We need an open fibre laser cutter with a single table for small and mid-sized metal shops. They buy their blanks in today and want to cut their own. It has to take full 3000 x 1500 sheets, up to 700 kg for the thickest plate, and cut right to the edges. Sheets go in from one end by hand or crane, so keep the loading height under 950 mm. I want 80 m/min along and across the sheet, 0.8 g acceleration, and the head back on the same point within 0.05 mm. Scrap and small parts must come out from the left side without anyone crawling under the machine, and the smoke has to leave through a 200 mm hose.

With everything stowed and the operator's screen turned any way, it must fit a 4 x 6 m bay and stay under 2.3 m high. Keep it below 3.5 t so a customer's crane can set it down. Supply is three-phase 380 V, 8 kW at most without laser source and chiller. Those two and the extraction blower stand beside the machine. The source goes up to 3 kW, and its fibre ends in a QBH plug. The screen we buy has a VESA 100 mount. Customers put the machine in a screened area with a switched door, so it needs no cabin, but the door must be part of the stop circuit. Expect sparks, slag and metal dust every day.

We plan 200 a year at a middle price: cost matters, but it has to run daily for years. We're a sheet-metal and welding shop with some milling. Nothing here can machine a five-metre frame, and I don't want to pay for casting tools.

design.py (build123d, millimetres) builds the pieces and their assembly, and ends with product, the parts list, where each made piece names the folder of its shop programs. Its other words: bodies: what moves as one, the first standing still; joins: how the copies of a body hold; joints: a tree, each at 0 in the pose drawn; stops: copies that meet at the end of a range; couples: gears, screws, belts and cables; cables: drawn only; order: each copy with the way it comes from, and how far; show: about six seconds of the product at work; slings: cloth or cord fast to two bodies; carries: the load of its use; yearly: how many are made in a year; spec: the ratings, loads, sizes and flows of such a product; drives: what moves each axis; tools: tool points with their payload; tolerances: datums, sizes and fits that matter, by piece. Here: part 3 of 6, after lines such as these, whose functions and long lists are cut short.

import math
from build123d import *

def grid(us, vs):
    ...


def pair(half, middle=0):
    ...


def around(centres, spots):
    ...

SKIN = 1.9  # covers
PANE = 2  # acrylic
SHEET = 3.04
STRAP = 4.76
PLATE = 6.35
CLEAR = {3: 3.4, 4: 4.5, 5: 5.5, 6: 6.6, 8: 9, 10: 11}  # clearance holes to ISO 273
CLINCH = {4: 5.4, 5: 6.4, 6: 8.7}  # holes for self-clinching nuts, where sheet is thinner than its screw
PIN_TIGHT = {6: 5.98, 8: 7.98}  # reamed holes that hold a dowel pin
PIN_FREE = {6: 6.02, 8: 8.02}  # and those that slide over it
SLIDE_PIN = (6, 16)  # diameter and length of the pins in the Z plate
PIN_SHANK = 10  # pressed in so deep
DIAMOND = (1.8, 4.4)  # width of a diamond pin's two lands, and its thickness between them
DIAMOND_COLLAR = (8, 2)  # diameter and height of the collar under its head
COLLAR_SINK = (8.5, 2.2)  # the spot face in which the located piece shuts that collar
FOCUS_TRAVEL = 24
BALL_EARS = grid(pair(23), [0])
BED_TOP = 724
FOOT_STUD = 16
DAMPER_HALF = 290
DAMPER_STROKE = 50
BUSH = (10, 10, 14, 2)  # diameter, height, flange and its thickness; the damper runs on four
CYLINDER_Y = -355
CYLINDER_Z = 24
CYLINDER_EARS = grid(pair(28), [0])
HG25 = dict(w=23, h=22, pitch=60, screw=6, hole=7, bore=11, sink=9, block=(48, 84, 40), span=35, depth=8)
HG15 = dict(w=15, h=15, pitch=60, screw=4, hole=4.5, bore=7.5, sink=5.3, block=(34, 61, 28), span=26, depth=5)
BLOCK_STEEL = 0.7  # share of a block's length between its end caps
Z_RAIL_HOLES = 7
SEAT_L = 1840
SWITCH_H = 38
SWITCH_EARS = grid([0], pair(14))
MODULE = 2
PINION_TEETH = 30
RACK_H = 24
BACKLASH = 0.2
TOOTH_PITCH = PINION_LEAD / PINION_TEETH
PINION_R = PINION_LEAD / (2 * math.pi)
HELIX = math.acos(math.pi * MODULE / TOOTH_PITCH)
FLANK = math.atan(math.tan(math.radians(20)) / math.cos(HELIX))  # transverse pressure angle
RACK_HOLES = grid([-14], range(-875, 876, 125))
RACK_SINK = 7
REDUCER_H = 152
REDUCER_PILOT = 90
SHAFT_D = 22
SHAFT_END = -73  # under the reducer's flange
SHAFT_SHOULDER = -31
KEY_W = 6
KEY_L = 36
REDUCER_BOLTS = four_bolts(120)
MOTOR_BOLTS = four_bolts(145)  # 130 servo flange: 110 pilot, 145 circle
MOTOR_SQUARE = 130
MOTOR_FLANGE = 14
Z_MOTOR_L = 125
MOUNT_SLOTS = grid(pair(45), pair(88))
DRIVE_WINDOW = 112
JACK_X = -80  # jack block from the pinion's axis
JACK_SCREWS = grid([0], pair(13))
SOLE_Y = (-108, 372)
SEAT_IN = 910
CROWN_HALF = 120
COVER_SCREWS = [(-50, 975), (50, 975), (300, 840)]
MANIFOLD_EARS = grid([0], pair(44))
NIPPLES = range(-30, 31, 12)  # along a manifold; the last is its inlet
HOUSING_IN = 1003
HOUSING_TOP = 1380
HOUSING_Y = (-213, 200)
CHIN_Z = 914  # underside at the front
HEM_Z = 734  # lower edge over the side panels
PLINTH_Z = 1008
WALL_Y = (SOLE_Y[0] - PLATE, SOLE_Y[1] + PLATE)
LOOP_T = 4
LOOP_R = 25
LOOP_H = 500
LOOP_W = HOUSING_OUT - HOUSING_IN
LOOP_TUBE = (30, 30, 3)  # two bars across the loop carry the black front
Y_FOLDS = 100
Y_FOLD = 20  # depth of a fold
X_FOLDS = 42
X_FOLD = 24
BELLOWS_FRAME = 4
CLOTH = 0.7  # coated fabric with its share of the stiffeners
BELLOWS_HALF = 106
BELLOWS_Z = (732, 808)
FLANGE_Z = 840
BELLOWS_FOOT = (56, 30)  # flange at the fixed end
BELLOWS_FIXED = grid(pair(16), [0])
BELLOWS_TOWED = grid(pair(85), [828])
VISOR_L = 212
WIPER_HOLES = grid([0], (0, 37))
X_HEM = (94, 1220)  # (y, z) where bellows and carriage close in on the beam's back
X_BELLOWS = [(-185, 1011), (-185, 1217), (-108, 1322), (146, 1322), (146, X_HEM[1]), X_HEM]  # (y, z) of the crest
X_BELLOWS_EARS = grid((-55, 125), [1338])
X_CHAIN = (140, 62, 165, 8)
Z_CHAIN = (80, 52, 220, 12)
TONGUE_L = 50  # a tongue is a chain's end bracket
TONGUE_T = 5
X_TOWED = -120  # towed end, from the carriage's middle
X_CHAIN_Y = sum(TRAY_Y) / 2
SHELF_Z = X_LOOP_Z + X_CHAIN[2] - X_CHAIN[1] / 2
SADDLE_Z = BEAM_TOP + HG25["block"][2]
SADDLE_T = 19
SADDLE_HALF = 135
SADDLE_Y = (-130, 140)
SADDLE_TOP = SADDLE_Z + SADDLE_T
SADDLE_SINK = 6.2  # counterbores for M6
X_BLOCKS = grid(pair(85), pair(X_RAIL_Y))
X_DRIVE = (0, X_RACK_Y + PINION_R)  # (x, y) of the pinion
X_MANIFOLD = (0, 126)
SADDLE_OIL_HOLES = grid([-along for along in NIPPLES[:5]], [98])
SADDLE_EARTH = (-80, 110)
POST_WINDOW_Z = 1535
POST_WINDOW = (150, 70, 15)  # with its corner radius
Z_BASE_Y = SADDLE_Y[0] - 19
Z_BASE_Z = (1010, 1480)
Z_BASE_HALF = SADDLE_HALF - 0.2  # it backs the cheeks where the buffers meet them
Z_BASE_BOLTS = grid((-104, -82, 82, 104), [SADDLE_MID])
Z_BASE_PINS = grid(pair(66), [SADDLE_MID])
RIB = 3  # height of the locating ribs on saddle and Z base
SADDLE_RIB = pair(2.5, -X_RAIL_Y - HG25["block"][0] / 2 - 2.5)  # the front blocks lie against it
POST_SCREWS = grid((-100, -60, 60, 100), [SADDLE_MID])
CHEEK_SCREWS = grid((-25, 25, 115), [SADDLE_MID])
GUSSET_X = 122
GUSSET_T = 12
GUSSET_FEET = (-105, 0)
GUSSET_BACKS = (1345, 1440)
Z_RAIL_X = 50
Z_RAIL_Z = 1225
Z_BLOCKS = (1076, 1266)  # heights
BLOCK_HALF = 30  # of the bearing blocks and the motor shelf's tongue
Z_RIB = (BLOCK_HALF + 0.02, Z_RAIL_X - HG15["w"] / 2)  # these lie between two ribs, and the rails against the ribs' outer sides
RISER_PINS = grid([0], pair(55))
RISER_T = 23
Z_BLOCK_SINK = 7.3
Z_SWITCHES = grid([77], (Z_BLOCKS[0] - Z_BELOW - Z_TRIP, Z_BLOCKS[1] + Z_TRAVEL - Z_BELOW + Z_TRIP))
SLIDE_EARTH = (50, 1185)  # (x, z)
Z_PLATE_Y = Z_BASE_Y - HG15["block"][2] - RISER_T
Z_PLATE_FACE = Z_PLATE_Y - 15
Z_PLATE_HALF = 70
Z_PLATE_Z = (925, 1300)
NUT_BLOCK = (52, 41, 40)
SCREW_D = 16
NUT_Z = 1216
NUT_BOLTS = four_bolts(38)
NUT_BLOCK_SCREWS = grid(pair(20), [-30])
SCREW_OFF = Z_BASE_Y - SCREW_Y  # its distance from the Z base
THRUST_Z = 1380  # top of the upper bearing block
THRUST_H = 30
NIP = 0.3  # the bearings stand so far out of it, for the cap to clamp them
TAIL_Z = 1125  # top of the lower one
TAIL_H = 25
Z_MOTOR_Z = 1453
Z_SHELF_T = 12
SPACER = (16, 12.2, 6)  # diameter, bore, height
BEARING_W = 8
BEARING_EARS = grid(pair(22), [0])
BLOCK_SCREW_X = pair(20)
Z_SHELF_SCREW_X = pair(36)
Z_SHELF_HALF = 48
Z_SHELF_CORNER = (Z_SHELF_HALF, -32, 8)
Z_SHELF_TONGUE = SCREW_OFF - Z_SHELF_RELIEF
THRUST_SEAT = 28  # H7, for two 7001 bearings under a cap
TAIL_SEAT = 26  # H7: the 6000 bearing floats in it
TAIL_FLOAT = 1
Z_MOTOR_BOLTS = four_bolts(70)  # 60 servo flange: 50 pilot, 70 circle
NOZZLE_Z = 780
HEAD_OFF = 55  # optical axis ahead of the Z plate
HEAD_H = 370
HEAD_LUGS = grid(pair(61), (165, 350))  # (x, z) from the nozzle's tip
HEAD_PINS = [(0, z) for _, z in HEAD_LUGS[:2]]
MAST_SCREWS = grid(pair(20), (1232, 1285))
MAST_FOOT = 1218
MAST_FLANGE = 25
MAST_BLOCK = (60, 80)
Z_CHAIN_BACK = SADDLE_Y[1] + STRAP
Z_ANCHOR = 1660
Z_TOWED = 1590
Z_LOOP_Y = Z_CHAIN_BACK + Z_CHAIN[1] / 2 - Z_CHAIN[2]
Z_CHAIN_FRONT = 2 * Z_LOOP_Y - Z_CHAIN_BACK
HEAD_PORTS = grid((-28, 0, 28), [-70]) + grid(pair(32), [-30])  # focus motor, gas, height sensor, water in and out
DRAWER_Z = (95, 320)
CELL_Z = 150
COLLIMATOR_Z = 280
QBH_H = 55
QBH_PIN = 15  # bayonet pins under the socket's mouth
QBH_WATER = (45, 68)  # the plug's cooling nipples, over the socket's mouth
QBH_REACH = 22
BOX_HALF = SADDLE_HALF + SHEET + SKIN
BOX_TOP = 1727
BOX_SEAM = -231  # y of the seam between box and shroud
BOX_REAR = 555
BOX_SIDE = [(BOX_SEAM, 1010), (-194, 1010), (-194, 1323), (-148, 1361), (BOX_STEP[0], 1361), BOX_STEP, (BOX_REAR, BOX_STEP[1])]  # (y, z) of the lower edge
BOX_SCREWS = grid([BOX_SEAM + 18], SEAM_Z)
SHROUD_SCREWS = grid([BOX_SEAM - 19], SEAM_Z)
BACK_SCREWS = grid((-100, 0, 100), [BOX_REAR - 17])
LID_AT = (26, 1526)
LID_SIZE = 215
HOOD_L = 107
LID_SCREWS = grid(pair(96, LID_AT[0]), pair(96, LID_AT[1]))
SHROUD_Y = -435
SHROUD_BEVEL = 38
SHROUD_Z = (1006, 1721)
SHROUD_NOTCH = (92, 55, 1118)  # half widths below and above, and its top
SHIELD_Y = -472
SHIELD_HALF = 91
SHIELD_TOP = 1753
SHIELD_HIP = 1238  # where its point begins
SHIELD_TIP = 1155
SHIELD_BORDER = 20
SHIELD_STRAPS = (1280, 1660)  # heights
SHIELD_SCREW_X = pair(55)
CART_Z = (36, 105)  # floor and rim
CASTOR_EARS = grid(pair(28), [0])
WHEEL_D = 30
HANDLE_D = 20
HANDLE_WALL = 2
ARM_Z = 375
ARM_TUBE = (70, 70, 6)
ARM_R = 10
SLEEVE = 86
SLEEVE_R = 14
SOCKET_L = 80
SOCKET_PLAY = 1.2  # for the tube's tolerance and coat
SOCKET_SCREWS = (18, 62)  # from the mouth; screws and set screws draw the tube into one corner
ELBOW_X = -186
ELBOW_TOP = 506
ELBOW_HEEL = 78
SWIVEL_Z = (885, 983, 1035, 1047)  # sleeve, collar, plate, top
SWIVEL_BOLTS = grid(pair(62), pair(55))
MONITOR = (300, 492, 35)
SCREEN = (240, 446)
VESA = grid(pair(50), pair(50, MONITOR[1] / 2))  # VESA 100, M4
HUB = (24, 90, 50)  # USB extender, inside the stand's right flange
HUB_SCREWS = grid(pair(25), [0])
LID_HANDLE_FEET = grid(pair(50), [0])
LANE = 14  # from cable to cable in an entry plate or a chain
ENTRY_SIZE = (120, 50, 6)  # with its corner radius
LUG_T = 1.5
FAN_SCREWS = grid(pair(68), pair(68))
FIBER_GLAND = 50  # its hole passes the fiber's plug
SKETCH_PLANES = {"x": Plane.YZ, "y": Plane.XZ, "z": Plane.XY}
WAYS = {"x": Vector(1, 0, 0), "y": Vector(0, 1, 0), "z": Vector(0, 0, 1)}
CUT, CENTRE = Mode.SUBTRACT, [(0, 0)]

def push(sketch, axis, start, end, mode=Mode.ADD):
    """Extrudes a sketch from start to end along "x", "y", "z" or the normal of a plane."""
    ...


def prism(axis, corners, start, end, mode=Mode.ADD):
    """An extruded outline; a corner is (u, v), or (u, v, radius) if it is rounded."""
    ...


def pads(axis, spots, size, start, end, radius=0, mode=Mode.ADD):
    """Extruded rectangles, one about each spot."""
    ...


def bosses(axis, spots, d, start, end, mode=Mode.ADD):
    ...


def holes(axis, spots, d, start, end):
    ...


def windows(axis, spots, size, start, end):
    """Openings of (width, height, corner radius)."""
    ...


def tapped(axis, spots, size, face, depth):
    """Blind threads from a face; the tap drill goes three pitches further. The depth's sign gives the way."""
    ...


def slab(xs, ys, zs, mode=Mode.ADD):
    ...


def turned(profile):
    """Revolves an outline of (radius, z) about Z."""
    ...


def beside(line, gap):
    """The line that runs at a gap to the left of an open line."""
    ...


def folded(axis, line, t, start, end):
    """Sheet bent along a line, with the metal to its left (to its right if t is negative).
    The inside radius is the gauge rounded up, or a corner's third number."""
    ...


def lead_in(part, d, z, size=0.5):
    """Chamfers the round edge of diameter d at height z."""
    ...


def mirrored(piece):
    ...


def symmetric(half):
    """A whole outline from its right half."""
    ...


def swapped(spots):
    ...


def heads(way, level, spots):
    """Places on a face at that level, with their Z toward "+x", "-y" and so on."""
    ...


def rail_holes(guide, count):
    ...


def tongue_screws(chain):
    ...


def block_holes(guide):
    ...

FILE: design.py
def make_housing_front():
    half, top, low = LOOP_W / 2 - LOOP_T - 0.1, HOUSING_TOP - CHIN_Z - LOOP_H / 2, LOOP_T + 0.1 - LOOP_H / 2
    face = -LOOP_TUBE[0] - SKIN
    with BuildPart() as part:
        folded("x", [(0, top), (face, top), (face, low)], SKIN, *pair(half))
        fillet(part.edges().filter_by(Axis.Y).group_by(Axis.Z)[0], LOOP_R - LOOP_T)
    return part.part


def make_right_plinth():
    """Covers the end seat on the table's side."""
    face, reach, front = SEAT_IN - SKIN, HOUSING_IN - 1, HOUSING_Y[0] - 4
    with BuildPart() as part:
        slab((face, SEAT_IN), (SOLE_Y[0] + 0.5, SOLE_Y[1] - 0.5), (HEM_Z, CHIN_Z - 3))
        slab((face, SEAT_IN), (SOLE_Y[0] + 0.5, SOLE_Y[1] - 2), (CHIN_Z - 3, CHIN_Z))
        folded("z", [(reach, WALL_Y[1]), (face, WALL_Y[1]), (face, front), (reach, front)], SKIN, CHIN_Z, PLINTH_Z - 6)
        for span in ((front + 6, -CROWN_HALF - 2), (CROWN_HALF + 2, WALL_Y[1] - 6)):
            folded("y", [(reach, PLINTH_Z), (face, PLINTH_Z), (face, CHIN_Z)], SKIN, *span)
        holes("x", COVER_SCREWS, CLEAR[5], face, SEAT_IN)
    return part.part


def make_left_plinth():
    return mirrored(make_right_plinth())


def make_visor():
    """Keeps sparks off the first folds of the bellows."""
    with BuildPart() as part:
        folded("x", [(-VISOR_L, BELLOWS_Z[1] + 3), (0, BELLOWS_Z[1] + 3), (0, FLANGE_Z)], SKIN, *pair(BELLOWS_HALF + 1))
        holes("y", BELLOWS_TOWED, CLEAR[5], -SKIN, 0)
    return part.part


def make_visor_cheek():
    low = BELLOWS_Z[1] + 3 + SKIN
    with BuildPart() as part:
        prism("x", [(-100, low), (-SKIN - 3, low), (-SKIN, low + 3), (-SKIN, FLANGE_Z), (-50, FLANGE_Z), (-100, low + 3)], *pair(SKIN / 2))
    return part.part


def make_wiper():
    with BuildPart() as part:
        pads("y", [(0, 14)], (26, 88), -STRAP, 0, 5)
        holes("y", WIPER_HOLES, CLEAR[5], -STRAP, 0)
    return part.part


# ---------------------------------------------------------------- carriage and Z slide

def make_saddle():
    blocks = around(X_BLOCKS, block_holes(HG25))
    edge = lambda spots: around([(0, -SADDLE_Z)], spots)
    with BuildPart() as part:
        slab(pair(SADDLE_HALF), SADDLE_Y, (0, SADDLE_T))
        slab(pair(SADDLE_HALF), SADDLE_RIB, (-RIB, 0))
        pads("z", [X_DRIVE], (DRIVE_WINDOW, DRIVE_WINDOW), 0, SADDLE_T, 10, CUT)
        holes("z", blocks + grid(pair(GUSSET_X), GUSSET_FEET), CLEAR[6], 0, SADDLE_T)
        holes("z", blocks, 11, SADDLE_T - SADDLE_SINK, SADDLE_T)
        holes("z", around([X_DRIVE], swapped(MOUNT_SLOTS)), 8, 0, SADDLE_T)
        holes("z", around([(0, X_DRIVE[1] + JACK_X)], swapped(JACK_SCREWS)) + around([X_MANIFOLD], swapped(MANIFOLD_EARS)) + [SADDLE_EARTH], 5, 0, SADDLE_T)
        holes("z", SADDLE_OIL_HOLES, CLEAR[8], 0, SADDLE_T)
        tapped("y", edge(Z_BASE_BOLTS), 8, SADDLE_Y[0], 20)
        holes("y", edge(Z_BASE_PINS), PIN_TIGHT[8], SADDLE_Y[0], SADDLE_Y[0] + 18)
        holes("y", edge(Z_BASE_PINS), 7.8, SADDLE_Y[0], SADDLE_Y[0] + 21)
        tapped("y", edge(POST_SCREWS), 6, SADDLE_Y[1], -15)
        for side in (-1, 1):
            tapped("x", edge(CHEEK_SCREWS), 5, side * SADDLE_HALF, -side * 12)
    return part.part


def z_block_screws():
    return [*grid(BLOCK_SCREW_X, (TAIL_Z - TAIL_H / 2, THRUST_Z - THRUST_H / 2)), *grid(Z_SHELF_SCREW_X, [Z_MOTOR_Z - Z_SHELF_T / 2])]


def make_z_base():
    faces = (Z_BASE_Y, SADDLE_Y[0])
    with BuildPart() as part:
        prism("y", symmetric([(92, Z_BASE_Z[0], 8), (Z_BASE_HALF, 1100, 20), (Z_BASE_HALF, Z_BASE_Z[1], 8)]), *faces)
        holes("y", Z_BASE_BOLTS, CLEAR[8], *faces)
        holes("y", Z_BASE_PINS, PIN_FREE[8], *faces)
        for side in (-1, 1):
            slab([side * x for x in Z_RIB], (Z_BASE_Y - RIB, Z_BASE_Y), Z_BASE_Z)
        holes("y", grid(pair(GUSSET_X), GUSSET_BACKS) + z_block_screws(), CLEAR[6], Z_BASE_Y - RIB, faces[1])
        holes("y", z_block_screws(), 11, faces[1] - SADDLE_SINK, faces[1])
        tapped("y", around(grid(pair(Z_RAIL_X), [Z_RAIL_Z]), rail_holes(HG15, Z_RAIL_HOLES)), 4, Z_BASE_Y, 12)
        tapped("y", around(Z_SWITCHES, SWITCH_EARS), 4, Z_BASE_Y, 12)
    return part.part


def make_gusset():
    corner = (SADDLE_Y[0], SADDLE_TOP)
    with BuildPart() as part:
        prism("x", [(0, 0), (145, 0), (145, 30), (30, 165), (0, 165)], *pair(GUSSET_T / 2))
        tapped("z", [(0, y - corner[0]) for y in GUSSET_FEET], 6, 0, 14)
        tapped("y", [(0, z - corner[1]) for z in GUSSET_BACKS], 6, 0, 14)
    return part.part


def bearing_block(high, seat, deep, bore):
    """About the screw's axis, with its top on z = 0."""
    prism("z", symmetric([(BLOCK_HALF, SCREW_OFF), (BLOCK_HALF, -18, 5)]), -high, 0)
    holes("z", CENTRE, bore, -high, 0)
    holes("z", CENTRE, seat, -deep, 0)
    tapped("y", grid(BLOCK_SCREW_X, [-high / 2]), 6, SCREW_OFF, -14)
    tapped("z", BEARING_EARS, 4, 0, -9)


def make_thrust_block():
    with BuildPart() as part:
        bearing_block(THRUST_H, THRUST_SEAT, 2 * BEARING_W - NIP, 23)
        tapped("z", BEARING_EARS, 4, -THRUST_H, 9)
        lead_in(part, THRUST_SEAT, 0)
    return part.part


def make_tail_block():
    with BuildPart() as part:
        bearing_block(TAIL_H, TAIL_SEAT, BEARING_W + TAIL_FLOAT, 21)
        lead_in(part, TAIL_SEAT, 0)
    return part.part


def make_bearing_cap():
    with BuildPart() as part:
        pads("z", CENTRE, (58, 35), 0, SHEET, 5)
        holes("z", CENTRE, 23, 0, SHEET)
        holes("z", BEARING_EARS, CLEAR[4], 0, SHEET)
    return part.part


def ring(outside, bore, high):
    with BuildPart() as part:
        bosses("z", CENTRE, outside, 0, high)
        holes("z", CENTRE, bore, 0, high)
    return part.part


def make_pinion_washer():
    return ring(32, CLEAR[8], SHEET)


def make_bearing_spacer():
    return ring(*SPACER)


def make_motor_shelf():
    with BuildPart() as part:
        prism("z", symmetric([(BLOCK_HALF, Z_SHELF_TONGUE), *grid((BLOCK_HALF, Z_SHELF_HALF), [SCREW_OFF - RIB]), Z_SHELF_CORNER]), -Z_SHELF_T, 0)
        holes("z", CENTRE, 50, -Z_SHELF_T, 0)
        lead_in(part, 50, 0)
        holes("z", Z_MOTOR_BOLTS, 5, -Z_SHELF_T, 0)
        tapped("y", grid(Z_SHELF_SCREW_X, [-Z_SHELF_T / 2]), 6, SCREW_OFF - RIB, -14)
    return part.part


def make_nut_block():
    wide, deep, high = NUT_BLOCK
    with BuildPart() as part:
        pads("z", CENTRE, (wide, deep), -high, 0)
        holes("z", CENTRE, 28, -high, 0)
        lead_in(part, 28, 0)
        tapped("z", NUT_BOLTS, 5, 0, -13)
        tapped("y", NUT_BLOCK_SCREWS, 5, -deep / 2, 14)
    return part.part


def make_riser():
    blocks = grid([0], pair((Z_BLOCKS[1] - Z_BLOCKS[0]) / 2))
    with BuildPart() as part:
        pads("y", CENTRE, (36, 2 * blocks[1][1] + 44), 0, RISER_T, 3)
        holes("y", around(blocks, block_holes(HG15)), CLEAR[4], 0, RISER_T)
        holes("y", RISER_PINS, PIN_FREE[6], 0, RISER_T)
    return part.part


def make_z_plate():
    faces, risers = (Z_PLATE_FACE, Z_PLATE_Y), grid(pair(Z_RAIL_X), [sum(Z_BLOCKS) / 2])
    blocks, nut = around(grid(pair(Z_RAIL_X), Z_BLOCKS), block_holes(HG15)), around([(0, NUT_Z)], NUT_BLOCK_SCREWS)
    with BuildPart() as part:
        pads("y", [(0, sum(Z_PLATE_Z) / 2)], (2 * Z_PLATE_HALF, Z_PLATE_Z[1] - Z_PLATE_Z[0]), *faces, 5)
        for spots, size, sink in ((blocks, 4, Z_BLOCK_SINK), (nut, 5, 6)):
            holes("y", spots, CLEAR[size], *faces)
            holes("y", spots, 2 * size - 0.5, Z_PLATE_FACE, Z_PLATE_FACE + sink)
        holes("y", around([(0, NOZZLE_Z)], HEAD_LUGS) + MAST_SCREWS + [SLIDE_EARTH], 5, *faces)
        holes("y", around([(0, NOZZLE_Z)], HEAD_PINS) + around(risers, RISER_PINS), PIN_TIGHT[6], *faces)
        holes("y", around([(0, NOZZLE_Z)], HEAD_PINS[1:]), COLLAR_SINK[0], Z_PLATE_FACE, Z_PLATE_FACE + COLLAR_SINK[1])
        holes("y", around(risers, RISER_PINS[1:]), COLLAR_SINK[0], Z_PLATE_Y - COLLAR_SINK[1], Z_PLATE_Y)
    return part.part


def make_chain_mast():
    half, web = Z_CHAIN[0] / 2, (Z_CHAIN_FRONT, Z_CHAIN_FRONT + SHEET)
    with BuildPart() as part:
        folded("z", symmetric([(half, Z_CHAIN_FRONT + MAST_FLANGE), (half, Z_CHAIN_FRONT)]), -SHEET, MAST_FOOT, Z_TOWED - 2)
        holes("y", MAST_SCREWS, CLEAR[5], *web)
        holes("y", grid(tongue_screws(Z_CHAIN), [Z_TOWED - TONGUE_L / 2]), CLINCH[5], *web)
    return part.part


def make_mast_block():
    faces = (Z_CHAIN_FRONT + SHEET, Z_PLATE_FACE)
    with BuildPart() as part:
        pads("y", [(0, MAST_FOOT + MAST_BLOCK[1] / 2)], MAST_BLOCK, *faces)
        holes("y", MAST_SCREWS, CLEAR[5], *faces)
    return part.part


def shelf_screws():
    return around([(X_TOWED + TONGUE_L / 2, X_CHAIN_Y)], grid([0], tongue_screws(X_CHAIN)))


def make_chain_post():
    """Stands on the saddle's rear edge, with the Z chain on its back and the X chain on its shelf. Its hem guards the rack between the bellows."""
    faces, left, half = (SADDLE_Y[1], Z_CHAIN_BACK), X_TOWED + 2, SADDLE_HALF - 1
    outline = [(left, SADDLE_Z), (-left, SADDLE_Z), (-left, 1560), (40, Z_ANCHOR - 2), (-40, Z_ANCHOR - 2), (-40, 1600), (left, 1600)]
    with BuildPart() as part:
        prism("y", outline, *faces)
        folded("x", [(X_CHAIN_Y + 66, SHELF_Z), (faces[0], SHELF_Z), (faces[0], 1590)], STRAP, left, -46)
        folded("x", [X_HEM, (faces[1], X_HEM[1]), (faces[1], SADDLE_TOP)], STRAP, *pair(half))
        windows("y", [(0, POST_WINDOW_Z)], POST_WINDOW, *faces)
        holes("y", POST_SCREWS, CLEAR[6], *faces)
        holes("y", grid(tongue_screws(Z_CHAIN), [Z_ANCHOR - TONGUE_L / 2]), CLINCH[5], *faces)
        holes("z", shelf_screws(), CLINCH[5], SHELF_Z - STRAP, SHELF_Z)
    return part.part


def make_carriage_cheek():
    """Carries the X bellows, the box and the shroud."""
    front, notch, under = BOX_SEAM - 32, SADDLE_Y[0] - 1, SADDLE_Z - 6
    with BuildPart() as part:
        prism("x", [(front, 1015), (notch, 1015), (notch, under, 5), (172, under), (172, 1665, 10), (front, 1665, 10)], *pair(SHEET / 2))
        pads("x", [LID_AT], (170, 170), *pair(SHEET / 2), 15, CUT)
        holes("x", CHEEK_SCREWS, CLEAR[5], *pair(SHEET / 2))
        holes("x", BOX_SCREWS + SHROUD_SCREWS + LID_SCREWS + X_BELLOWS_EARS, CLINCH[4], *pair(SHEET / 2))
    return part.part

def make_box_shell():
    """The left side and the roof."""
    side = (-BOX_HALF, SKIN - BOX_HALF)
    with BuildPart() as part:
        folded("y", [(BOX_HALF, BOX_TOP), (-BOX_HALF, BOX_TOP), (-BOX_HALF, 1600)], SKIN, BOX_SEAM, BOX_REAR)
        prism("x", BOX_SIDE + [(BOX_REAR, 1600), (BOX_SEAM, 1600)], *side)
        pads("x", [LID_AT], (LID_SIZE + 2, LID_SIZE + 2), *side, 6, CUT)
        pads("x", [(X_CHAIN_Y, SHELF_Z + X_CHAIN[1] / 2)], (X_CHAIN[0] + 12, X_CHAIN[1] + 12), *side, 3, CUT)
        pads("z", [(0, Z_LOOP_Y + Z_CHAIN[2])], (Z_CHAIN[0] + 12, Z_CHAIN[1] + 12), BOX_TOP - SKIN, BOX_TOP, 3, CUT)
        holes("x", BOX_SCREWS, CLEAR[4], *side)
        holes("z", BACK_SCREWS, CLEAR[4], BOX_TOP - SKIN, BOX_TOP)
        holes("z", shelf_screws(), 12, BOX_TOP - SKIN, BOX_TOP)  # for the driver
    return part.part


def make_box_side():
    """Comes off with the back, while the chains stay in the shell."""
    with BuildPart() as part:
        prism("x", BOX_SIDE + grid((BOX_REAR, BOX_SEAM), [BOX_TOP - SKIN]), -SKIN, 0)
        holes("x", BOX_SCREWS + LID_SCREWS, CLEAR[4], -SKIN, 0)
    return part.part


def make_box_back():
    top = BOX_TOP - SKIN
    with BuildPart() as part:
        folded("x", [*BOX_SIDE[-3:], (BOX_REAR, top), (BOX_REAR - 28, top)], SKIN, 4.5 - BOX_HALF, BOX_HALF - SKIN)
        holes("z", BACK_SCREWS, CLINCH[4], top - SKIN, top)
    return part.part


def make_chain_hood():
    half = X_CHAIN[0] / 2 + 11
    with BuildPart() as part:
        folded("x", symmetric([(half, SHELF_Z - 2 - BOX_TOP), (half, -4)]), SKIN, -HOOD_L, 0)
    return part.part


def make_box_lid():
    with BuildPart() as part:
        pads("x", [LID_AT], (LID_SIZE, LID_SIZE), 0, SKIN, 5)
        holes("x", LID_SCREWS, CLEAR[4], 0, SKIN)
    return part.part


def shroud_plan():
    return symmetric([(BOX_HALF, BOX_SEAM - 1), (BOX_HALF, SHROUD_Y + SHROUD_BEVEL), (BOX_HALF - SHROUD_BEVEL, SHROUD_Y)])


def chain_notch(top):
    slab(pair(Z_CHAIN[0] / 2 + 6), (Z_CHAIN_FRONT - Z_CHAIN[1] - 8, BOX_SEAM), (top - SKIN, top), CUT)


def make_shroud():
    low, high, top = SHROUD_NOTCH
    with BuildPart() as part:
        folded("z", shroud_plan(), -SKIN, *SHROUD_Z)
        prism("y", symmetric([(low, SHROUD_Z[0]), (high, top)]), SHROUD_Y, SHROUD_Y + SKIN, CUT)
        holes("x", SHROUD_SCREWS, CLEAR[4], *pair(BOX_HALF))
        holes("y", grid(SHIELD_SCREW_X, SHIELD_STRAPS), CLEAR[4], SHROUD_Y, SHROUD_Y + SKIN)
    return part.part


def make_shroud_top():
    with BuildPart() as part:
        prism("z", shroud_plan(), 0, SKIN)
        chain_notch(SKIN)
    return part.part


def shield_point(inset):
    """The shield's lower edges, set in by inset."""
    edge = [(-SHIELD_HALF, SHIELD_TOP), (-SHIELD_HALF, SHIELD_HIP), (0, SHIELD_TIP), (SHIELD_HALF, SHIELD_HIP), (SHIELD_HALF, SHIELD_TOP)]
    return beside(edge, inset)[1:4]


def make_shield():
    with BuildPart() as part:
        folded("x", [(BOX_SEAM - 1, SHIELD_TOP), (SHIELD_Y, SHIELD_TOP), (SHIELD_Y, SHIELD_HIP)], SKIN, *pair(SHIELD_HALF))
        prism("y", shield_point(0), SHIELD_Y, SHIELD_Y + SKIN)
        chain_notch(SHIELD_TOP)
    return part.part


def make_shield_cheek():
    front, top, roof = SHIELD_Y + SKIN, SHIELD_TOP - SKIN, SHROUD_Z[1] + SKIN
    with BuildPart() as part:
        prism("x", [(front, SHIELD_HIP), (SHROUD_Y, SHIELD_HIP), (SHROUD_Y, roof), (BOX_SEAM - 1, roof), (BOX_SEAM - 1, top), (front, top, 2.5)], *pair(SKIN / 2))
    return part.part


def make_shield_chin():
    with BuildPart() as part:
        folded("y", around([(0, -1.5)], shield_point(0)), SKIN, SHIELD_Y + SKIN, SHROUD_Y)
    return part.part


def make_shield_strap():
    with BuildPart() as part:
        pads("y", CENTRE, (2 * (SHIELD_HALF - SKIN), 24), -STRAP, 0)
        holes("y", grid(SHIELD_SCREW_X, [0]), 4, -STRAP, 0)
    return part.part


def make_shield_pane():
    half, top = SHIELD_HALF - SHIELD_BORDER, SHIELD_TOP - SHIELD_BORDER
    with BuildPart() as part:
        prism("y", [*shield_point(SHIELD_BORDER), (half, top), (-half, top)], -PANE, 0)
    return part.part


# ---------------------------------------------------------------- bought: fasteners and guides

CAP_HEADS = {3: 5.5, 4: 7, 5: 8.5, 6: 10, 8: 13, 10: 16}
BUTTON_HEADS = {4: 7.6, 5: 9.5, 6: 10.5, 8: 14}
CLINCH_BODIES = {4: (7.9, 2), 5: (8.7, 2), 6: (11, 4)}
KEYS = {3: 2.5, 4: 3, 5: 4, 6: 5, 8: 6, 10: 8}


def hexagon(across, start, end, mode=Mode.ADD):
    with BuildSketch() as outline:
        RegularPolygon(across / 2, 6, major_radius=False)
    push(outline.sketch, "z", start, end, mode)


def screw_sizes(name):
    return [int(size) for size in name.split(" M")[1].split("x")]


def make_screw(name):
    standard, (d, length) = name.split()[0], screw_sizes(name)
    if standard == "ISO4762":
        head, key = [(d / 2, 0), (CAP_HEADS[d] / 2, 0), (CAP_HEADS[d] / 2, d)], KEYS[d]
    elif standard == "ISO7380":
        r = BUTTON_HEADS[d] / 2
        head, key = [(d / 2, 0), (r, 0), (0.9 * r, 0.22 * d), (0.45 * r, 0.55 * d)], 0.6 * d
    elif standard == "ISO4026":
        head, key = [(d / 2, 0)], d / 2
    else:
        head, key = [(d / 2, -0.62 * d), (1.12 * d, 0)], 0.6 * d
    top = head[-1][1]
    with BuildPart() as part:
        turned([(0, -length), (d / 2, -length), *head, (0, top)])
        hexagon(key, top - 0.45 * d, top, CUT)
    return part.part


def make_nut(bore, across, high):
    with BuildPart() as part:
        hexagon(across, 0, high)
        holes("z", CENTRE, bore, 0, high)
    return part.part


def make_clinch_nut(size):
    body, high = CLINCH_BODIES[size]
    with BuildPart() as part:
        turned([(size / 2, -0.9), (CLINCH[size] / 2, -0.9), (CLINCH[size] / 2, 0), (body / 2, 0), (body / 2, high), (size / 2, high)])
    return part.part


def make_pin(d, length):
    r, lead = d / 2, d / 10
    with BuildPart() as part:
        turned([(0, 0), (r - lead, 0), (r, lead), (r, length - lead), (r - lead, length), (0, length)])
    return part.part


def make_diamond_pin():
    """Its lands bear along X only, so it clocks a piece about a round pin whatever the distance between their holes."""
    (d, length), (land, thick), (collar, high) = SLIDE_PIN, DIAMOND, DIAMOND_COLLAR
    r, lead, edge = d / 2, d / 10, math.sqrt(d ** 2 - land ** 2) / 2
    with BuildPart() as part:
        turned([(0, 0), (r - lead, 0), (r, lead), *grid((r, collar / 2), [PIN_SHANK - high]), *grid((collar / 2, r), [PIN_SHANK]),
                (r, length - lead), (r - lead, length), (0, length)])
        for side in (-1, 1):
            prism("z", symmetric([(0, side * thick / 2), (edge, side * land / 2), (d, side * d)]), PIN_SHANK, length, CUT)
    return part.part


def make_clinch_stud():
    with BuildPart() as part:
        turned([(0, 0), (2, 0), (2, 9.5), (1.5, 10), (0, 10)])
    return part.part


def make_damper_bush():
    d, high, flange, t = BUSH
    with BuildPart() as part:
        turned([(3.1, 0), (flange / 2, 0), (flange / 2, t), (d / 2, t), (d / 2, high), (3.1, high)])
    return part.part


def make_lock_nut():
    with BuildPart() as part:
        pads("z", CENTRE, (19, 19), 0, 8, 3)
        holes("z", CENTRE, 12, 0, 8)
    return part.part


def rail_section(guide, play=0):
    half, h = guide["w"] / 2 + play, guide["h"]
    return symmetric([(half, 0), (half, 0.3 * h), (half - 0.12 * h, 0.42 * h), (half - 0.12 * h, 0.58 * h), (half, 0.7 * h), (half, h + play)])


def make_rail(guide, count):
    with BuildPart() as part:
        prism("y", rail_section(guide), *pair(count * guide["pitch"] / 2))
        with Locations(*heads("+z", guide["h"], rail_holes(guide, count))):
            CounterBoreHole(guide["hole"] / 2, guide["bore"] / 2, guide["sink"], guide["h"])
    return part.part


def make_block(guide):
    wide, long, high = guide["block"]
    with BuildPart() as part:
        pads("z", CENTRE, (wide, BLOCK_STEEL * long), 6, high)
        pads("z", CENTRE, (wide - 2, long), 6, high - 2)  # end caps and seals
        prism("y", rail_section(guide, 0.03), *pair(long / 2), CUT)
        holes("z", block_holes(guide), guide["screw"], high - guide["depth"], high)
    return part.part


def make_levelling_foot():
    with BuildPart() as part:
        turned([(0, 0), (50, 0), (50, 4), (20, 8), (FOOT_STUD / 2, 8), (FOOT_STUD / 2, 80), (0, 80)])
        hexagon(24, 8, 15)
    return part.part


def make_buffer(d, length, thread):
    with BuildPart() as part:
        turned([(0, -6), (thread / 2, -6), (thread / 2, 0), (d / 2, 0), (d / 2, length - 2), (d / 2 - 2, length), (0, length)])
    return part.part


def make_switch():
    with BuildPart() as part:
        pads("z", CENTRE, (15, 38), 0, 4, 3)
        pads("z", CENTRE, (15, 17), 4, SWITCH_H)
        holes("z", SWITCH_EARS, CLEAR[4], 0, 4)
    return part.part


def make_ball_unit():
    with BuildPart() as part:
        prism("z", [(-38, 0, 6), (0, -21, 17), (38, 0, 6), (0, 21, 17)], 0, 2)
        turned([(0, 2), (17, 2), (17, 22), (13, 28), (0, 28)])
        with Locations((0, 0, 23)):
            Sphere(12.7)
        holes("z", BALL_EARS, CLEAR[4], 0, 2)
    return part.part


def make_manifold():
    with BuildPart() as part:
        pads("z", CENTRE, (16, 100), 0, 14)
        bosses("z", grid([0], NIPPLES), 9, 14, 26)
        holes("z", MANIFOLD_EARS, CLEAR[5], 0, 14)
    return part.part


# ---------------------------------------------------------------- bought: drives

def make_rack():
    """The pitch line lies on x = 0, the teeth point to +x."""
    gap = lambda x: TOOTH_PITCH / 4 + x * math.tan(FLANK)
    lean, count = RACK_H * math.tan(HELIX), round(SEAT_L / TOOTH_PITCH / 2) + 1
    notch = [(MODULE, -gap(MODULE)), (-1.25 * MODULE, -gap(-1.25 * MODULE)), (-1.25 * MODULE, gap(-1.25 * MODULE)), (MODULE, gap(MODULE))]
    teeth = around([(0, k * TOOTH_PITCH - lean / 2) for k in range(-count, count + 1)], notch)
    with BuildPart() as part:
        with BuildSketch():
            Polygon((MODULE - RACK_H, teeth[-1][1]), (MODULE - RACK_H, teeth[0][1]), *teeth, align=None)
        extrude(amount=math.hypot(RACK_H, lean), dir=(0, lean, RACK_H))
        pads("z", grid([0], pair(SEAT_L / 2 + 20)), (60, 40), 0, RACK_H, mode=CUT)
        with Locations(*heads("+z", RACK_H, RACK_HOLES)):
            CounterBoreHole(3.5, 5.5, RACK_SINK, RACK_H)
    return part.part


def make_pinion():
    base, wide, low = PINION_R * math.cos(FLANK), RACK_H + 2, SHAFT_END - 1
    involute = lambda r: math.tan(math.acos(min(base / r, 1))) - math.acos(min(base / r, 1))
    half = lambda r: (TOOTH_PITCH / 2 - BACKLASH) / (2 * PINION_R) + involute(PINION_R) - involute(r)
    twist = wide * math.tan(HELIX) / PINION_R
    radii = [PINION_R + k * MODULE for k in (-1.25, 0, 1)]
    tooth = [(r, -half(r)) for r in radii] + [(r, half(r)) for r in radii[::-1]]
    teeth = [[Vector(r, 0).rotate(Axis.Z, math.degrees(a + twist / 2) + 360 * k / PINION_TEETH) for r, a in tooth] for k in range(PINION_TEETH)]
    with BuildSketch(Plane.XY.offset(low)) as section:
        with BuildLine():
            for this, following in zip(teeth, teeth[1:] + teeth[:1]):
                ThreePointArc(*this[:3])
                Line(*this[2:4])
                ThreePointArc(*this[3:])
                Line(this[5], following[0])
        make_face()
    with BuildPart() as part:
        add(Solid.extrude_linear_with_rotation(section.sketch.face(), (0, 0, low), (0, 0, wide), -math.degrees(twist)))
        bosses("z", CENTRE, 44, low + wide, SHAFT_SHOULDER)
        holes("z", CENTRE, SHAFT_D, low, SHAFT_SHOULDER)
        slab((0, SHAFT_D / 2 + 2.8), pair(KEY_W / 2), (low, SHAFT_SHOULDER), CUT)  # keyway to DIN 6885
    return part.part


def key_shape(mode):
    with BuildSketch() as outline:
        with Locations((0, (SHAFT_END + SHAFT_SHOULDER) / 2)):
            SlotOverall(KEY_L, KEY_W, rotation=90)
    push(outline.sketch, "x", SHAFT_D / 2 - 3.5, SHAFT_D / 2 + 2.5, mode)


def make_key():
    with BuildPart() as part:
        key_shape(Mode.ADD)
    return part.part


def make_reducer_case():
    with BuildPart() as part:
        bosses("z", CENTRE, REDUCER_PILOT - 0.04, -30, 0)
        pads("z", CENTRE, (105, 105), 0, 14, 8)
        bosses("z", CENTRE, 95, 14, 107)
        pads("z", CENTRE, (MOTOR_SQUARE, MOTOR_SQUARE), 107, REDUCER_H, 10)
        holes("z", CENTRE, 40.06, -30, 20)
        holes("z", CENTRE, 70, 20, 100)
        holes("z", CENTRE, 44.06, 100, REDUCER_H)
        holes("z", CENTRE, 110, REDUCER_H - 6, REDUCER_H)
        holes("z", REDUCER_BOLTS, 8, 0, 14)
        holes("z", MOTOR_BOLTS, 8, REDUCER_H - 20, REDUCER_H)
    return part.part


def make_reducer_output():
    with BuildPart() as part:
        r = SHAFT_D / 2
        turned([(0, SHAFT_END), (r - 1, SHAFT_END), (r, SHAFT_END + 1), (r, SHAFT_SHOULDER), (20, SHAFT_SHOULDER), (20, 20.1), (34, 20.1), (34, 70), (0, 70)])
        key_shape(CUT)
        holes("z", CENTRE, 8, SHAFT_END, SHAFT_END + 19)
    return part.part


def make_reducer_input():
    with BuildPart() as part:
        turned([(0, 70.5), (8, 70.5), (8, 90), (22, 90), (22, REDUCER_H - 8), (SHAFT_D / 2, REDUCER_H - 8), (SHAFT_D / 2, 95), (0, 95)])
        slab((0, 22), pair(1), (115, REDUCER_H), CUT)  # slit of the clamp hub
    return part.part


def servo_case(square, flange, length, pilot, bolts, screw, shaft):
    """Flange on z = 0; the corners are fluted for the screws; the two sockets look to +y."""
    half, flute = square / 2, bolts[-1][0] - screw
    pads("z", CENTRE, (square, square), 0, flange, square / 13)
    bosses("z", CENTRE, pilot - 0.04, -3, 0)
    prism("z", symmetric([(flute, -half), (flute, -flute), (half, -flute), (half, flute), (flute, flute), (flute, half)]), flange, length)
    bosses("z", CENTRE, 0.8 * square, length, length + 35)  # encoder
    bosses("y", grid([0], (length - 60, length + 17)), square / 5, 0, half + 15)
    holes("z", bolts, CLEAR[screw], 0, flange)
    holes("z", CENTRE, shaft + 0.06, -3, length + 20)
    holes("z", CENTRE, square / 2 + 1, flange + 10, length - 20)


def servo_rotor(square, flange, length, shaft, reach):
    bosses("z", CENTRE, shaft, -reach, length + 19)
    bosses("z", CENTRE, square / 2, flange + 10.1, length - 20.1)


def make_motor(length):
    with BuildPart() as part:
        servo_case(MOTOR_SQUARE, MOTOR_FLANGE, length, 110, MOTOR_BOLTS, 8, SHAFT_D)
    return part.part


def make_rotor(length):
    with BuildPart() as part:
        servo_rotor(MOTOR_SQUARE, MOTOR_FLANGE, length, SHAFT_D, 55)
    return part.part


def make_z_motor():
    with BuildPart() as part:
        servo_case(60, 8, Z_MOTOR_L, 50, Z_MOTOR_BOLTS, 5, 14)
    return part.part


def make_z_rotor():
    with BuildPart() as part:
        servo_rotor(60, 8, Z_MOTOR_L, 14, 30)
    return part.part


def make_ball_screw():
    """From the top of the thrust bearings."""
    tail, shoulder = TAIL_Z - THRUST_Z - NIP, -2 * BEARING_W
    with BuildPart() as part:
        turned([(0, tail - 11), (4.5, tail - 11), (5, tail - 10.5), (5, tail), (SCREW_D / 2 - 1, tail), (SCREW_D / 2, tail + 1), (SCREW_D / 2, shoulder),
                (6, shoulder), (6, 14), (5, 14), (5, 33.5), (4.5, 34), (0, 34)])
    return part.part


def make_ball_nut():
    with BuildPart() as part:
        bosses("z", CENTRE, 48, 0, 10)
        pads("z", CENTRE, (48, 40), 0, 10, mode=Mode.INTERSECT)
        bosses("z", CENTRE, 27.96, -47, 0)
        holes("z", CENTRE, SCREW_D + 0.1, -47, 10)
        holes("z", NUT_BOLTS, CLEAR[5], 0, 10)
    return part.part


def make_coupling():
    with BuildPart() as part:
        turned([(5, 0), (17, 0), (17, 15), (14, 15), (14, 25), (17, 25), (17, 40), (7, 40), (7, 20), (5, 20)])
        for hub in ((0, 15), (25, 40)):
            slab((0, 17), pair(0.75), hub, CUT)
    return part.part


def make_cylinder():
    with BuildPart() as part:
        pads("z", CENTRE, (40, 90), 0, 44, 3)
        pads("z", CENTRE, (70, 24), 0, 4, 3)
        holes("z", CYLINDER_EARS, CLEAR[5], 0, 4)
        holes("y", [(0, CYLINDER_Z)], 25, -35, -25 + DAMPER_STROKE)
        holes("y", [(0, CYLINDER_Z)], 12.06, 0, 45)
    return part.part


def make_piston():
    tip = -DAMPER_HALF - CYLINDER_Y
    with BuildPart() as part:
        bosses("y", [(0, CYLINDER_Z)], 24.94, -35, -25)
        bosses("y", [(0, CYLINDER_Z)], 12, -25, tip)
        holes("y", [(0, CYLINDER_Z)], 6, tip - 14, tip)
    return part.part


# ---------------------------------------------------------------- bought: cutting head, from the nozzle's tip

def make_head_body():
    with BuildPart() as part:
        pads("z", [(0, -20)], (86, 2 * HEAD_OFF + 40), 134, HEAD_H, 3)
        pads("z", CENTRE, (70, 60), 125, 134)
        pads("z", CENTRE, (86, 70), 40, 125, 3)  # sensor block
        bosses("z", CENTRE, 36, 28, 40)
        bosses("z", CENTRE, 44, HEAD_H, HEAD_H + QBH_H)  # QBH socket
        bosses("z", HEAD_PORTS, 14, HEAD_H, HEAD_H + 18)
        pads("y", [(0, z) for _, z in HEAD_LUGS[:2]], (2 * Z_PLATE_HALF, 24), HEAD_OFF - 8, HEAD_OFF, 8)
        holes("y", HEAD_LUGS, CLEAR[5], 0, HEAD_OFF)
        holes("y", HEAD_PINS, PIN_FREE[6], HEAD_OFF - 8, HEAD_OFF)
        bosses("y", [(12, 186)], 10, -97, -94)  # centring screw
        bosses("x", [(22, 160)], 18, -56, -42)  # water elbow and its riser
        bosses("z", [(-50, 22)], 10, 160, 300)
        slab((-66, -43), (-18, 14), (52, 76))  # height amplifier and its socket
        bosses("z", [(-56, 0)], 8, 76, 90)
        holes("z", CENTRE, 16, 28, 90)
        holes("z", CENTRE, 27, 90, HEAD_H + QBH_H)
        holes("z", CENTRE, 35, *pair(2, HEAD_H + QBH_H - QBH_PIN))  # bayonet groove and its two ways in
        pads("z", CENTRE, (5, 34), HEAD_H + QBH_H - QBH_PIN, HEAD_H + QBH_H, mode=CUT)
        holes("z", CENTRE, 38.06, CELL_Z - FOCUS_TRAVEL / 2, CELL_Z + 36 + FOCUS_TRAVEL / 2)
        holes("z", CENTRE, 30, COLLIMATOR_Z, COLLIMATOR_Z + 8)
        for z in DRAWER_Z:
            slab((-22, 43), pair(22), pair(6, z), CUT)
    return part.part


def make_lens_cell():
    with BuildPart() as part:
        turned([(13.5, 0), (19, 0), (19, 36), (13.5, 36), (13.5, 12), (15, 12), (15, 4), (13.5, 4)])
    return part.part


def make_lens():
    with BuildPart() as part:
        bosses("z", CENTRE, 30, 0, 8)
    return part.part


def make_window_drawer():
    with BuildPart() as part:
        slab((-22, 43), pair(22), pair(6))
        slab((43, 47), pair(31), pair(9))
        bosses("x", grid(pair(26), [0]), 8, 47, 53)
        for side in (-1, 1):
            holes("z", CENTRE, 27, side * 1.5, side * 6)
    return part.part


def make_lock_ring():
    with BuildPart() as part:
        turned([(14, 19), (22, 19), (22, 36), (18, 36), (18, 28), (16, 28), (16, 22), (14, 22)])
    return part.part


def make_ceramic_ring():
    with BuildPart() as part:
        turned([(5.5, 15), (14, 15), (14, 22), (16, 22), (16, 28), (5.5, 28)])
    return part.part


def make_nozzle():
    with BuildPart() as part:
        turned([(1, 0), (2.5, 0), (14, 10), (14, 15), (5.5, 15), (5.5, 20), (4, 20)])
    return part.part


def make_fiber_plug():
    with BuildPart() as part:
        turned([(0, -30), (13.5, -30), (13.5, 0), (17, 0), (17, 20), (12, 20), (12, 80), (6, 110), (0, 110)])
        pads("z", CENTRE, (33, 4), *pair(2, -QBH_PIN))
        bosses("x", grid([0], QBH_WATER), 8, 0, QBH_REACH)
    return part.part


# ---------------------------------------------------------------- bought: bellows and chains

def pleats(axis, crest, fold, count, length):
    """Cloth folded along an axis between two end frames; it lies to the right of the crest line."""
    strip = lambda out, inside: beside(crest, -out) + beside(crest, -inside)[::-1]
    step = (length - 2 * BELLOWS_FRAME) / (2 * count)
    shapes = [[SKETCH_PLANES[axis].from_local_coords(at) for at in strip(depth, depth + CLOTH)] for depth in (fold - CLOTH, 0)]
    ribs = [Wire.make_polygon([at + WAYS[axis] * (BELLOWS_FRAME + k * step) for at in shapes[k % 2]]) for k in range(2 * count + 1)]
    for start in (0, length - BELLOWS_FRAME):
        prism(axis, strip(0, fold + 0.5), start, start + BELLOWS_FRAME)
    return Solid.make_loft(ribs, ruled=True)


def make_y_bellows(length):
    """From the gantry's end wall outward."""
    crest = [(-BELLOWS_HALF, BELLOWS_Z[0]), (-BELLOWS_HALF, BELLOWS_Z[1]), (BELLOWS_HALF, BELLOWS_Z[1]), (BELLOWS_HALF, BELLOWS_Z[0])]
    (wide, long), foot = BELLOWS_FOOT, (BED_TOP + PLATE, BED_TOP + PLATE + BELLOWS_FRAME)
    with BuildPart() as part:
        cloth = pleats("y", crest, Y_FOLD, Y_FOLDS, length)
        prism("y", symmetric([(BELLOWS_HALF, BELLOWS_Z[1]), (BELLOWS_HALF, FLANGE_Z, 6)]), 0, BELLOWS_FRAME)
        holes("y", BELLOWS_TOWED, CLEAR[5], 0, BELLOWS_FRAME)
        slab(pair(wide / 2), (length - BELLOWS_FRAME, length), (foot[0], BELLOWS_Z[1]))
        slab(pair(wide / 2), (length, length + long), foot)
        holes("z", around([(0, length + long / 2)], BELLOWS_FIXED), CLEAR[4], *foot)
        add(cloth)
    return part.part


def make_x_bellows(length):
    with BuildPart() as part:
        cloth = pleats("x", X_BELLOWS, X_FOLD, X_FOLDS, length)
        for start in (0, length - BELLOWS_FRAME):
            pads("x", around([(0, -8)], X_BELLOWS_EARS), (20, 34), start, start + BELLOWS_FRAME, 6)
            holes("x", X_BELLOWS_EARS, CLEAR[4], start, start + BELLOWS_FRAME)
        add(cloth)
    return part.part


def make_chain(chain, runs, tongues):
    """The bend lies about the origin on the -x side. runs: the fixed (lower) and the towed (upper) straight;
    tongues: 1 where that end's bracket lies on the outside of the loop, -1 on the inside."""
    wide, high, radius, links = chain
    pitch = 2 * radius * math.tan(math.pi / links / 2)
    corner = math.hypot(radius, pitch / 2)
    straight = lambda run: [run - k * (run + pitch / 2) / max(round(run / pitch), 1) for k in range(max(round(run / pitch), 1))]
    bend = [(-corner * math.sin(a), -corner * math.cos(a)) for a in ((k + 0.5) * math.pi / links for k in range(links))]
    pins = grid(straight(runs[0]), [-radius]) + bend + grid(straight(runs[1])[::-1], [radius])
    outer, inner = beside(pins, high / 2), beside(pins, -high / 2)
    middles = [Pos((a[0] + b[0]) / 2, (a[1] + b[1]) / 2) * Rot(Z=math.degrees(math.atan2(b[1] - a[1], b[0] - a[0]))) for a, b in zip(pins, pins[1:])]
    with BuildSketch() as cheek:
        Polygon(*inner, *outer[::-1], align=None)
        with Locations(*outer[1:-1], *inner[1:-1]):
            RegularPolygon(5, 4, mode=CUT)
        with Locations(*pins[1:-1]):
            RegularPolygon(5, 6, mode=CUT)
    with BuildSketch() as bars:
        with Locations(*middles):
            with Locations(*grid([0], pair(high / 2 - 4))):
                Rectangle(0.45 * pitch, 6)
    with BuildPart() as part:
        push(bars.sketch, "y", *pair(wide / 2 - 8))
        for side in (-1, 1):
            push(cheek.sketch, "y", side * wide / 2, side * (wide / 2 - 8))
        for run, tongue, side in zip(runs, tongues, (-1, 1)):
            face = side * (radius + tongue * high / 2)
            levels = (face, face - side * tongue * TONGUE_T)
            slab((run - 10, run + TONGUE_L), pair(wide / 2), levels)
            holes("z", grid([run + TONGUE_L / 2], tongue_screws(chain)), CLEAR[5], *levels)
    return part.part


# ---------------------------------------------------------------- bought: castors, console, electrics

def make_castor_fork():
    top = CART_Z[0]
    with BuildPart() as part:
        pads("z", CENTRE, (72, 40), top - 3, top, 5)
        for side in (-1, 1):
            prism("y", symmetric([(18, top - 3), (8, 8)]), side * 13, side * 16)
        bosses("y", [(0, WHEEL_D / 2)], 8, *pair(16))
        holes("z", CASTOR_EARS, CLEAR[5], top - 3, top)
    return part.part


def make_castor_wheel():
    with BuildPart() as part:
        bosses("y", [(0, WHEEL_D / 2)], WHEEL_D, *pair(12.7))
        holes("y", [(0, WHEEL_D / 2)], 8.1, *pair(13))
    return part.part


def make_grip_plug():
    """Its three ribs are 0.8 larger than the tube's bore."""
    r, bore = HANDLE_D / 2, HANDLE_D / 2 - HANDLE_WALL
    ribs = around(grid([bore], (-13, -9, -5)), [(-1, 0), (0.4, 2), (0.4, 3), (-1, 3)])
    with BuildPart() as part:
        turned([(0, -13), *ribs, (bore - 1, 0), (r, 0), (r - 2, 3), (0, 3)])
    return part.part


def socket_spots(axis, mouth, way):
    """Along a socket: where its screws lie in the rear wall, and its set screws in the lower or the right one."""
    return [(mouth + way * at, 0) if axis == "x" else (0, mouth + way * at) for at in SOCKET_SCREWS]


def arm_socket(axis, mouth, way, through):
    """A sleeve's socket for the arm tube, its screw holes, and the cable way behind it."""
    across, side = ("z", -1) if axis == "x" else ("x", 1)
    pads(axis, [(side * SOCKET_PLAY / 2, -SOCKET_PLAY / 2)], [size + SOCKET_PLAY for size in ARM_TUBE[:2]], mouth, mouth + way * SOCKET_L, ARM_R - 1, CUT)
    holes(axis, CENTRE, 44, mouth, through)
    holes("y", socket_spots(axis, mouth, way), CLEAR[6], 0, SLEEVE)
    holes(across, socket_spots(axis, mouth, way), 6, 0, side * SLEEVE)


def make_elbow():
    half, top = SLEEVE / 2, ELBOW_TOP - ARM_Z
    with BuildPart() as part:
        prism("y", [(ELBOW_X, half), (ELBOW_X, -half), (half - ELBOW_HEEL, -half), (half, ELBOW_HEEL - half), (half, top), (-half, top), (-half, half)], *pair(half))
        fillet(part.edges().filter_by(lambda e: abs(e.center().Y) > 1 and e.center().X > ELBOW_X + 1 and e.center().Z < top - 1), SLEEVE_R)
        arm_socket("x", ELBOW_X, 1, -22)
        arm_socket("z", top, -1, 22)
        prism("y", [(-50, -18), (-14, -18), (18, 14), (18, 50), (-22, 50), (-50, 22)], *pair(20), CUT)
    return part.part


def make_swivel_sleeve():
    low, top = SWIVEL_Z[0] - SWIVEL_Z[1], 30
    with BuildPart() as part:
        pads("z", CENTRE, (SLEEVE, SLEEVE), low, 0, SLEEVE_R)
        turned([(0, 0), (35, 0), (35, 20), (42, 20), (42, top), (0, top)])
        arm_socket("z", low, 1, top)
    return part.part


def make_swivel_head():
    neck, top = (z - SWIVEL_Z[1] for z in SWIVEL_Z[2:])
    with BuildPart() as part:
        turned([(35.05, 0), (58, 0), (58, neck), (0, neck), (0, 30.05), (42.05, 30.05), (42.05, 20), (35.05, 20)])
        pads("z", CENTRE, (150, 136), neck, top, 6)
        holes("z", CENTRE, 50, 0, top)
        holes("z", SWIVEL_BOLTS, CLEAR[6], neck, top)
    return part.part


def make_monitor():
    wide, high, deep = MONITOR
    with BuildPart() as part:
        pads("z", [(0, high / 2)], (wide, high), 0, deep, 10)
        pads("z", [(0, high / 2 + 8)], SCREEN, deep - 2, deep, mode=CUT)
        pads("z", [(-35, -4)], (74, 28), 8, deep - 5, 5)  # menu keys
        holes("z", VESA, 4, 0, 10)
    return part.part


def make_screen():
    with BuildPart() as part:
        pads("z", [(0, MONITOR[1] / 2 + 8)], SCREEN, MONITOR[2] - 2, MONITOR[2] - 1)
    return part.part


def make_keyboard():
    with BuildPart() as part:
        pads("z", CENTRE, (480, 170), 0, 20, 12)
        columns = [-220 + 20 * k for k in range(23) if k not in (15, 19)]
        pads("z", grid(columns, (-62, -42, -22, -2, 18, 52)), (17, 17), 20, 27)
    return part.part


def make_mouse():
    with BuildPart() as part:
        for z, half_w, half_l, y in ((0, 31, 56, 0), (14, 33, 58, 0), (28, 27, 46, -4), (38, 11, 20, -10)):
            with BuildSketch(Plane.XY.offset(z)):
                with Locations((0, y)):
                    Ellipse(half_w, half_l)
        loft()
    return part.part


def panel_device(head, reach):
    """A head on z = 0 with an M22 barrel behind the panel."""
    turned([(0, -reach), (11, -reach), (11, 0), *head, (0, head[-1][1])])


def make_start_button():
    with BuildPart() as part:
        panel_device([(15, 0), (15, 22), (13, 24), (13, 32)], 30)
    return part.part


def make_stop_button():
    with BuildPart() as part:
        panel_device([(15, 0), (15, 18), (10, 20), (10, 28), (20, 30), (20, 38), (14, 44)], 30)
    return part.part


def make_isolator():
    with BuildPart() as part:
        panel_device([(32, 0), (32, 66), (22, 68), (22, 76)], 20)
        pads("z", CENTRE, (80, 100), 0, 60, 6)
        pads("z", CENTRE, (12, 52), 76, 90, 4)
    return part.part


def make_usb_extender():
    wide, long, high = HUB
    with BuildPart() as part:
        pads("x", CENTRE, (long, high), *pair(wide / 2), 3)
        pads("z", grid([0], pair(12)), (6, 13), -high / 2, 10 - high / 2, mode=CUT)  # two free sockets
        holes("x", HUB_SCREWS, 4, wide / 2 - 8, wide / 2)
    return part.part


def lane(k):
    return (k % 8 - 3.5) * LANE, (k // 8 - 1) * LANE


def make_entry_plate():
    """Its membranes close on the cables, and stay shut where there is none."""
    long, wide, radius = ENTRY_SIZE
    with BuildPart() as part:
        for grow, start, end in ((6, 0, 3), (0, -SHEET, 0), (1, -SHEET - 1.5, -SHEET)):
            pads("z", CENTRE, (long + 2 * grow, wide + 2 * grow), start, end, radius + grow)
        holes("z", [lane(k) for k in range(24)], 12, -SHEET - 1.5, 3)  # the membranes are left out
    return part.part


def make_lid_handle():
    reach = LID_HANDLE_FEET[1][0]
    with BuildPart() as part:
        folded("y", symmetric([(reach + 6, 0), (reach + 6, 40, 8)]), 12, *pair(6))
        holes("z", LID_HANDLE_FEET, 5, 0, 12)
    return part.part


def make_inlet():
    with BuildPart() as part:
        panel_device([(11, 24)], 20)
        hexagon(27, 0, 8)
    return part.part


def make_fiber_gland():
    r = FIBER_GLAND / 2
    with BuildPart() as part:
        turned([(4.5, -14), (r, -14), (r, 22), (r - 6, 28), (4.5, 28)])
        hexagon(60, 0, 10)
        holes("z", CENTRE, 9, 0, 10)
    return part.part


def make_grommet(size, t):
    """For a round hole, or an opening of (width, height, corner radius), in a wall from z = -t to 0."""
    with BuildPart() as part:
        for grow, start, end, mode in ((0, -t, 0, Mode.ADD), (2, 0, 1.5, Mode.ADD), (1, -t - 1.5, -t, Mode.ADD), (-2.5, -t - 1.5, 1.5, CUT)):
            if isinstance(size, tuple):
                pads("z", CENTRE, (size[0] + 2 * grow, size[1] + 2 * grow), start, end, size[2] + grow, mode)
            else:
                bosses("z", CENTRE, size + 2 * grow, start, end, mode)
    return part.part


def make_earth_lug():
    with BuildPart() as part:
        bosses("z", CENTRE, 10, 0, LUG_T)
        slab(pair(2.5), (0, 9), (0, LUG_T))
        slab(pair(2.5), (9, 18), (0, 5))
        holes("z", CENTRE, 5.3, 0, LUG_T)
    return part.part


def make_fan():
    with BuildPart() as part:
        pads("z", CENTRE, (150, 150), 0, 6, 6)
        pads("z", CENTRE, (121, 121), -45, 0, 5)
        holes("z", CENTRE, 114, -45, 2)
        pads("z", grid([0], range(-48, 49, 12)), (110, 7), 2, 6, mode=CUT)
        holes("z", FAN_SCREWS, CLEAR[4], 0, 6)
    return part.part
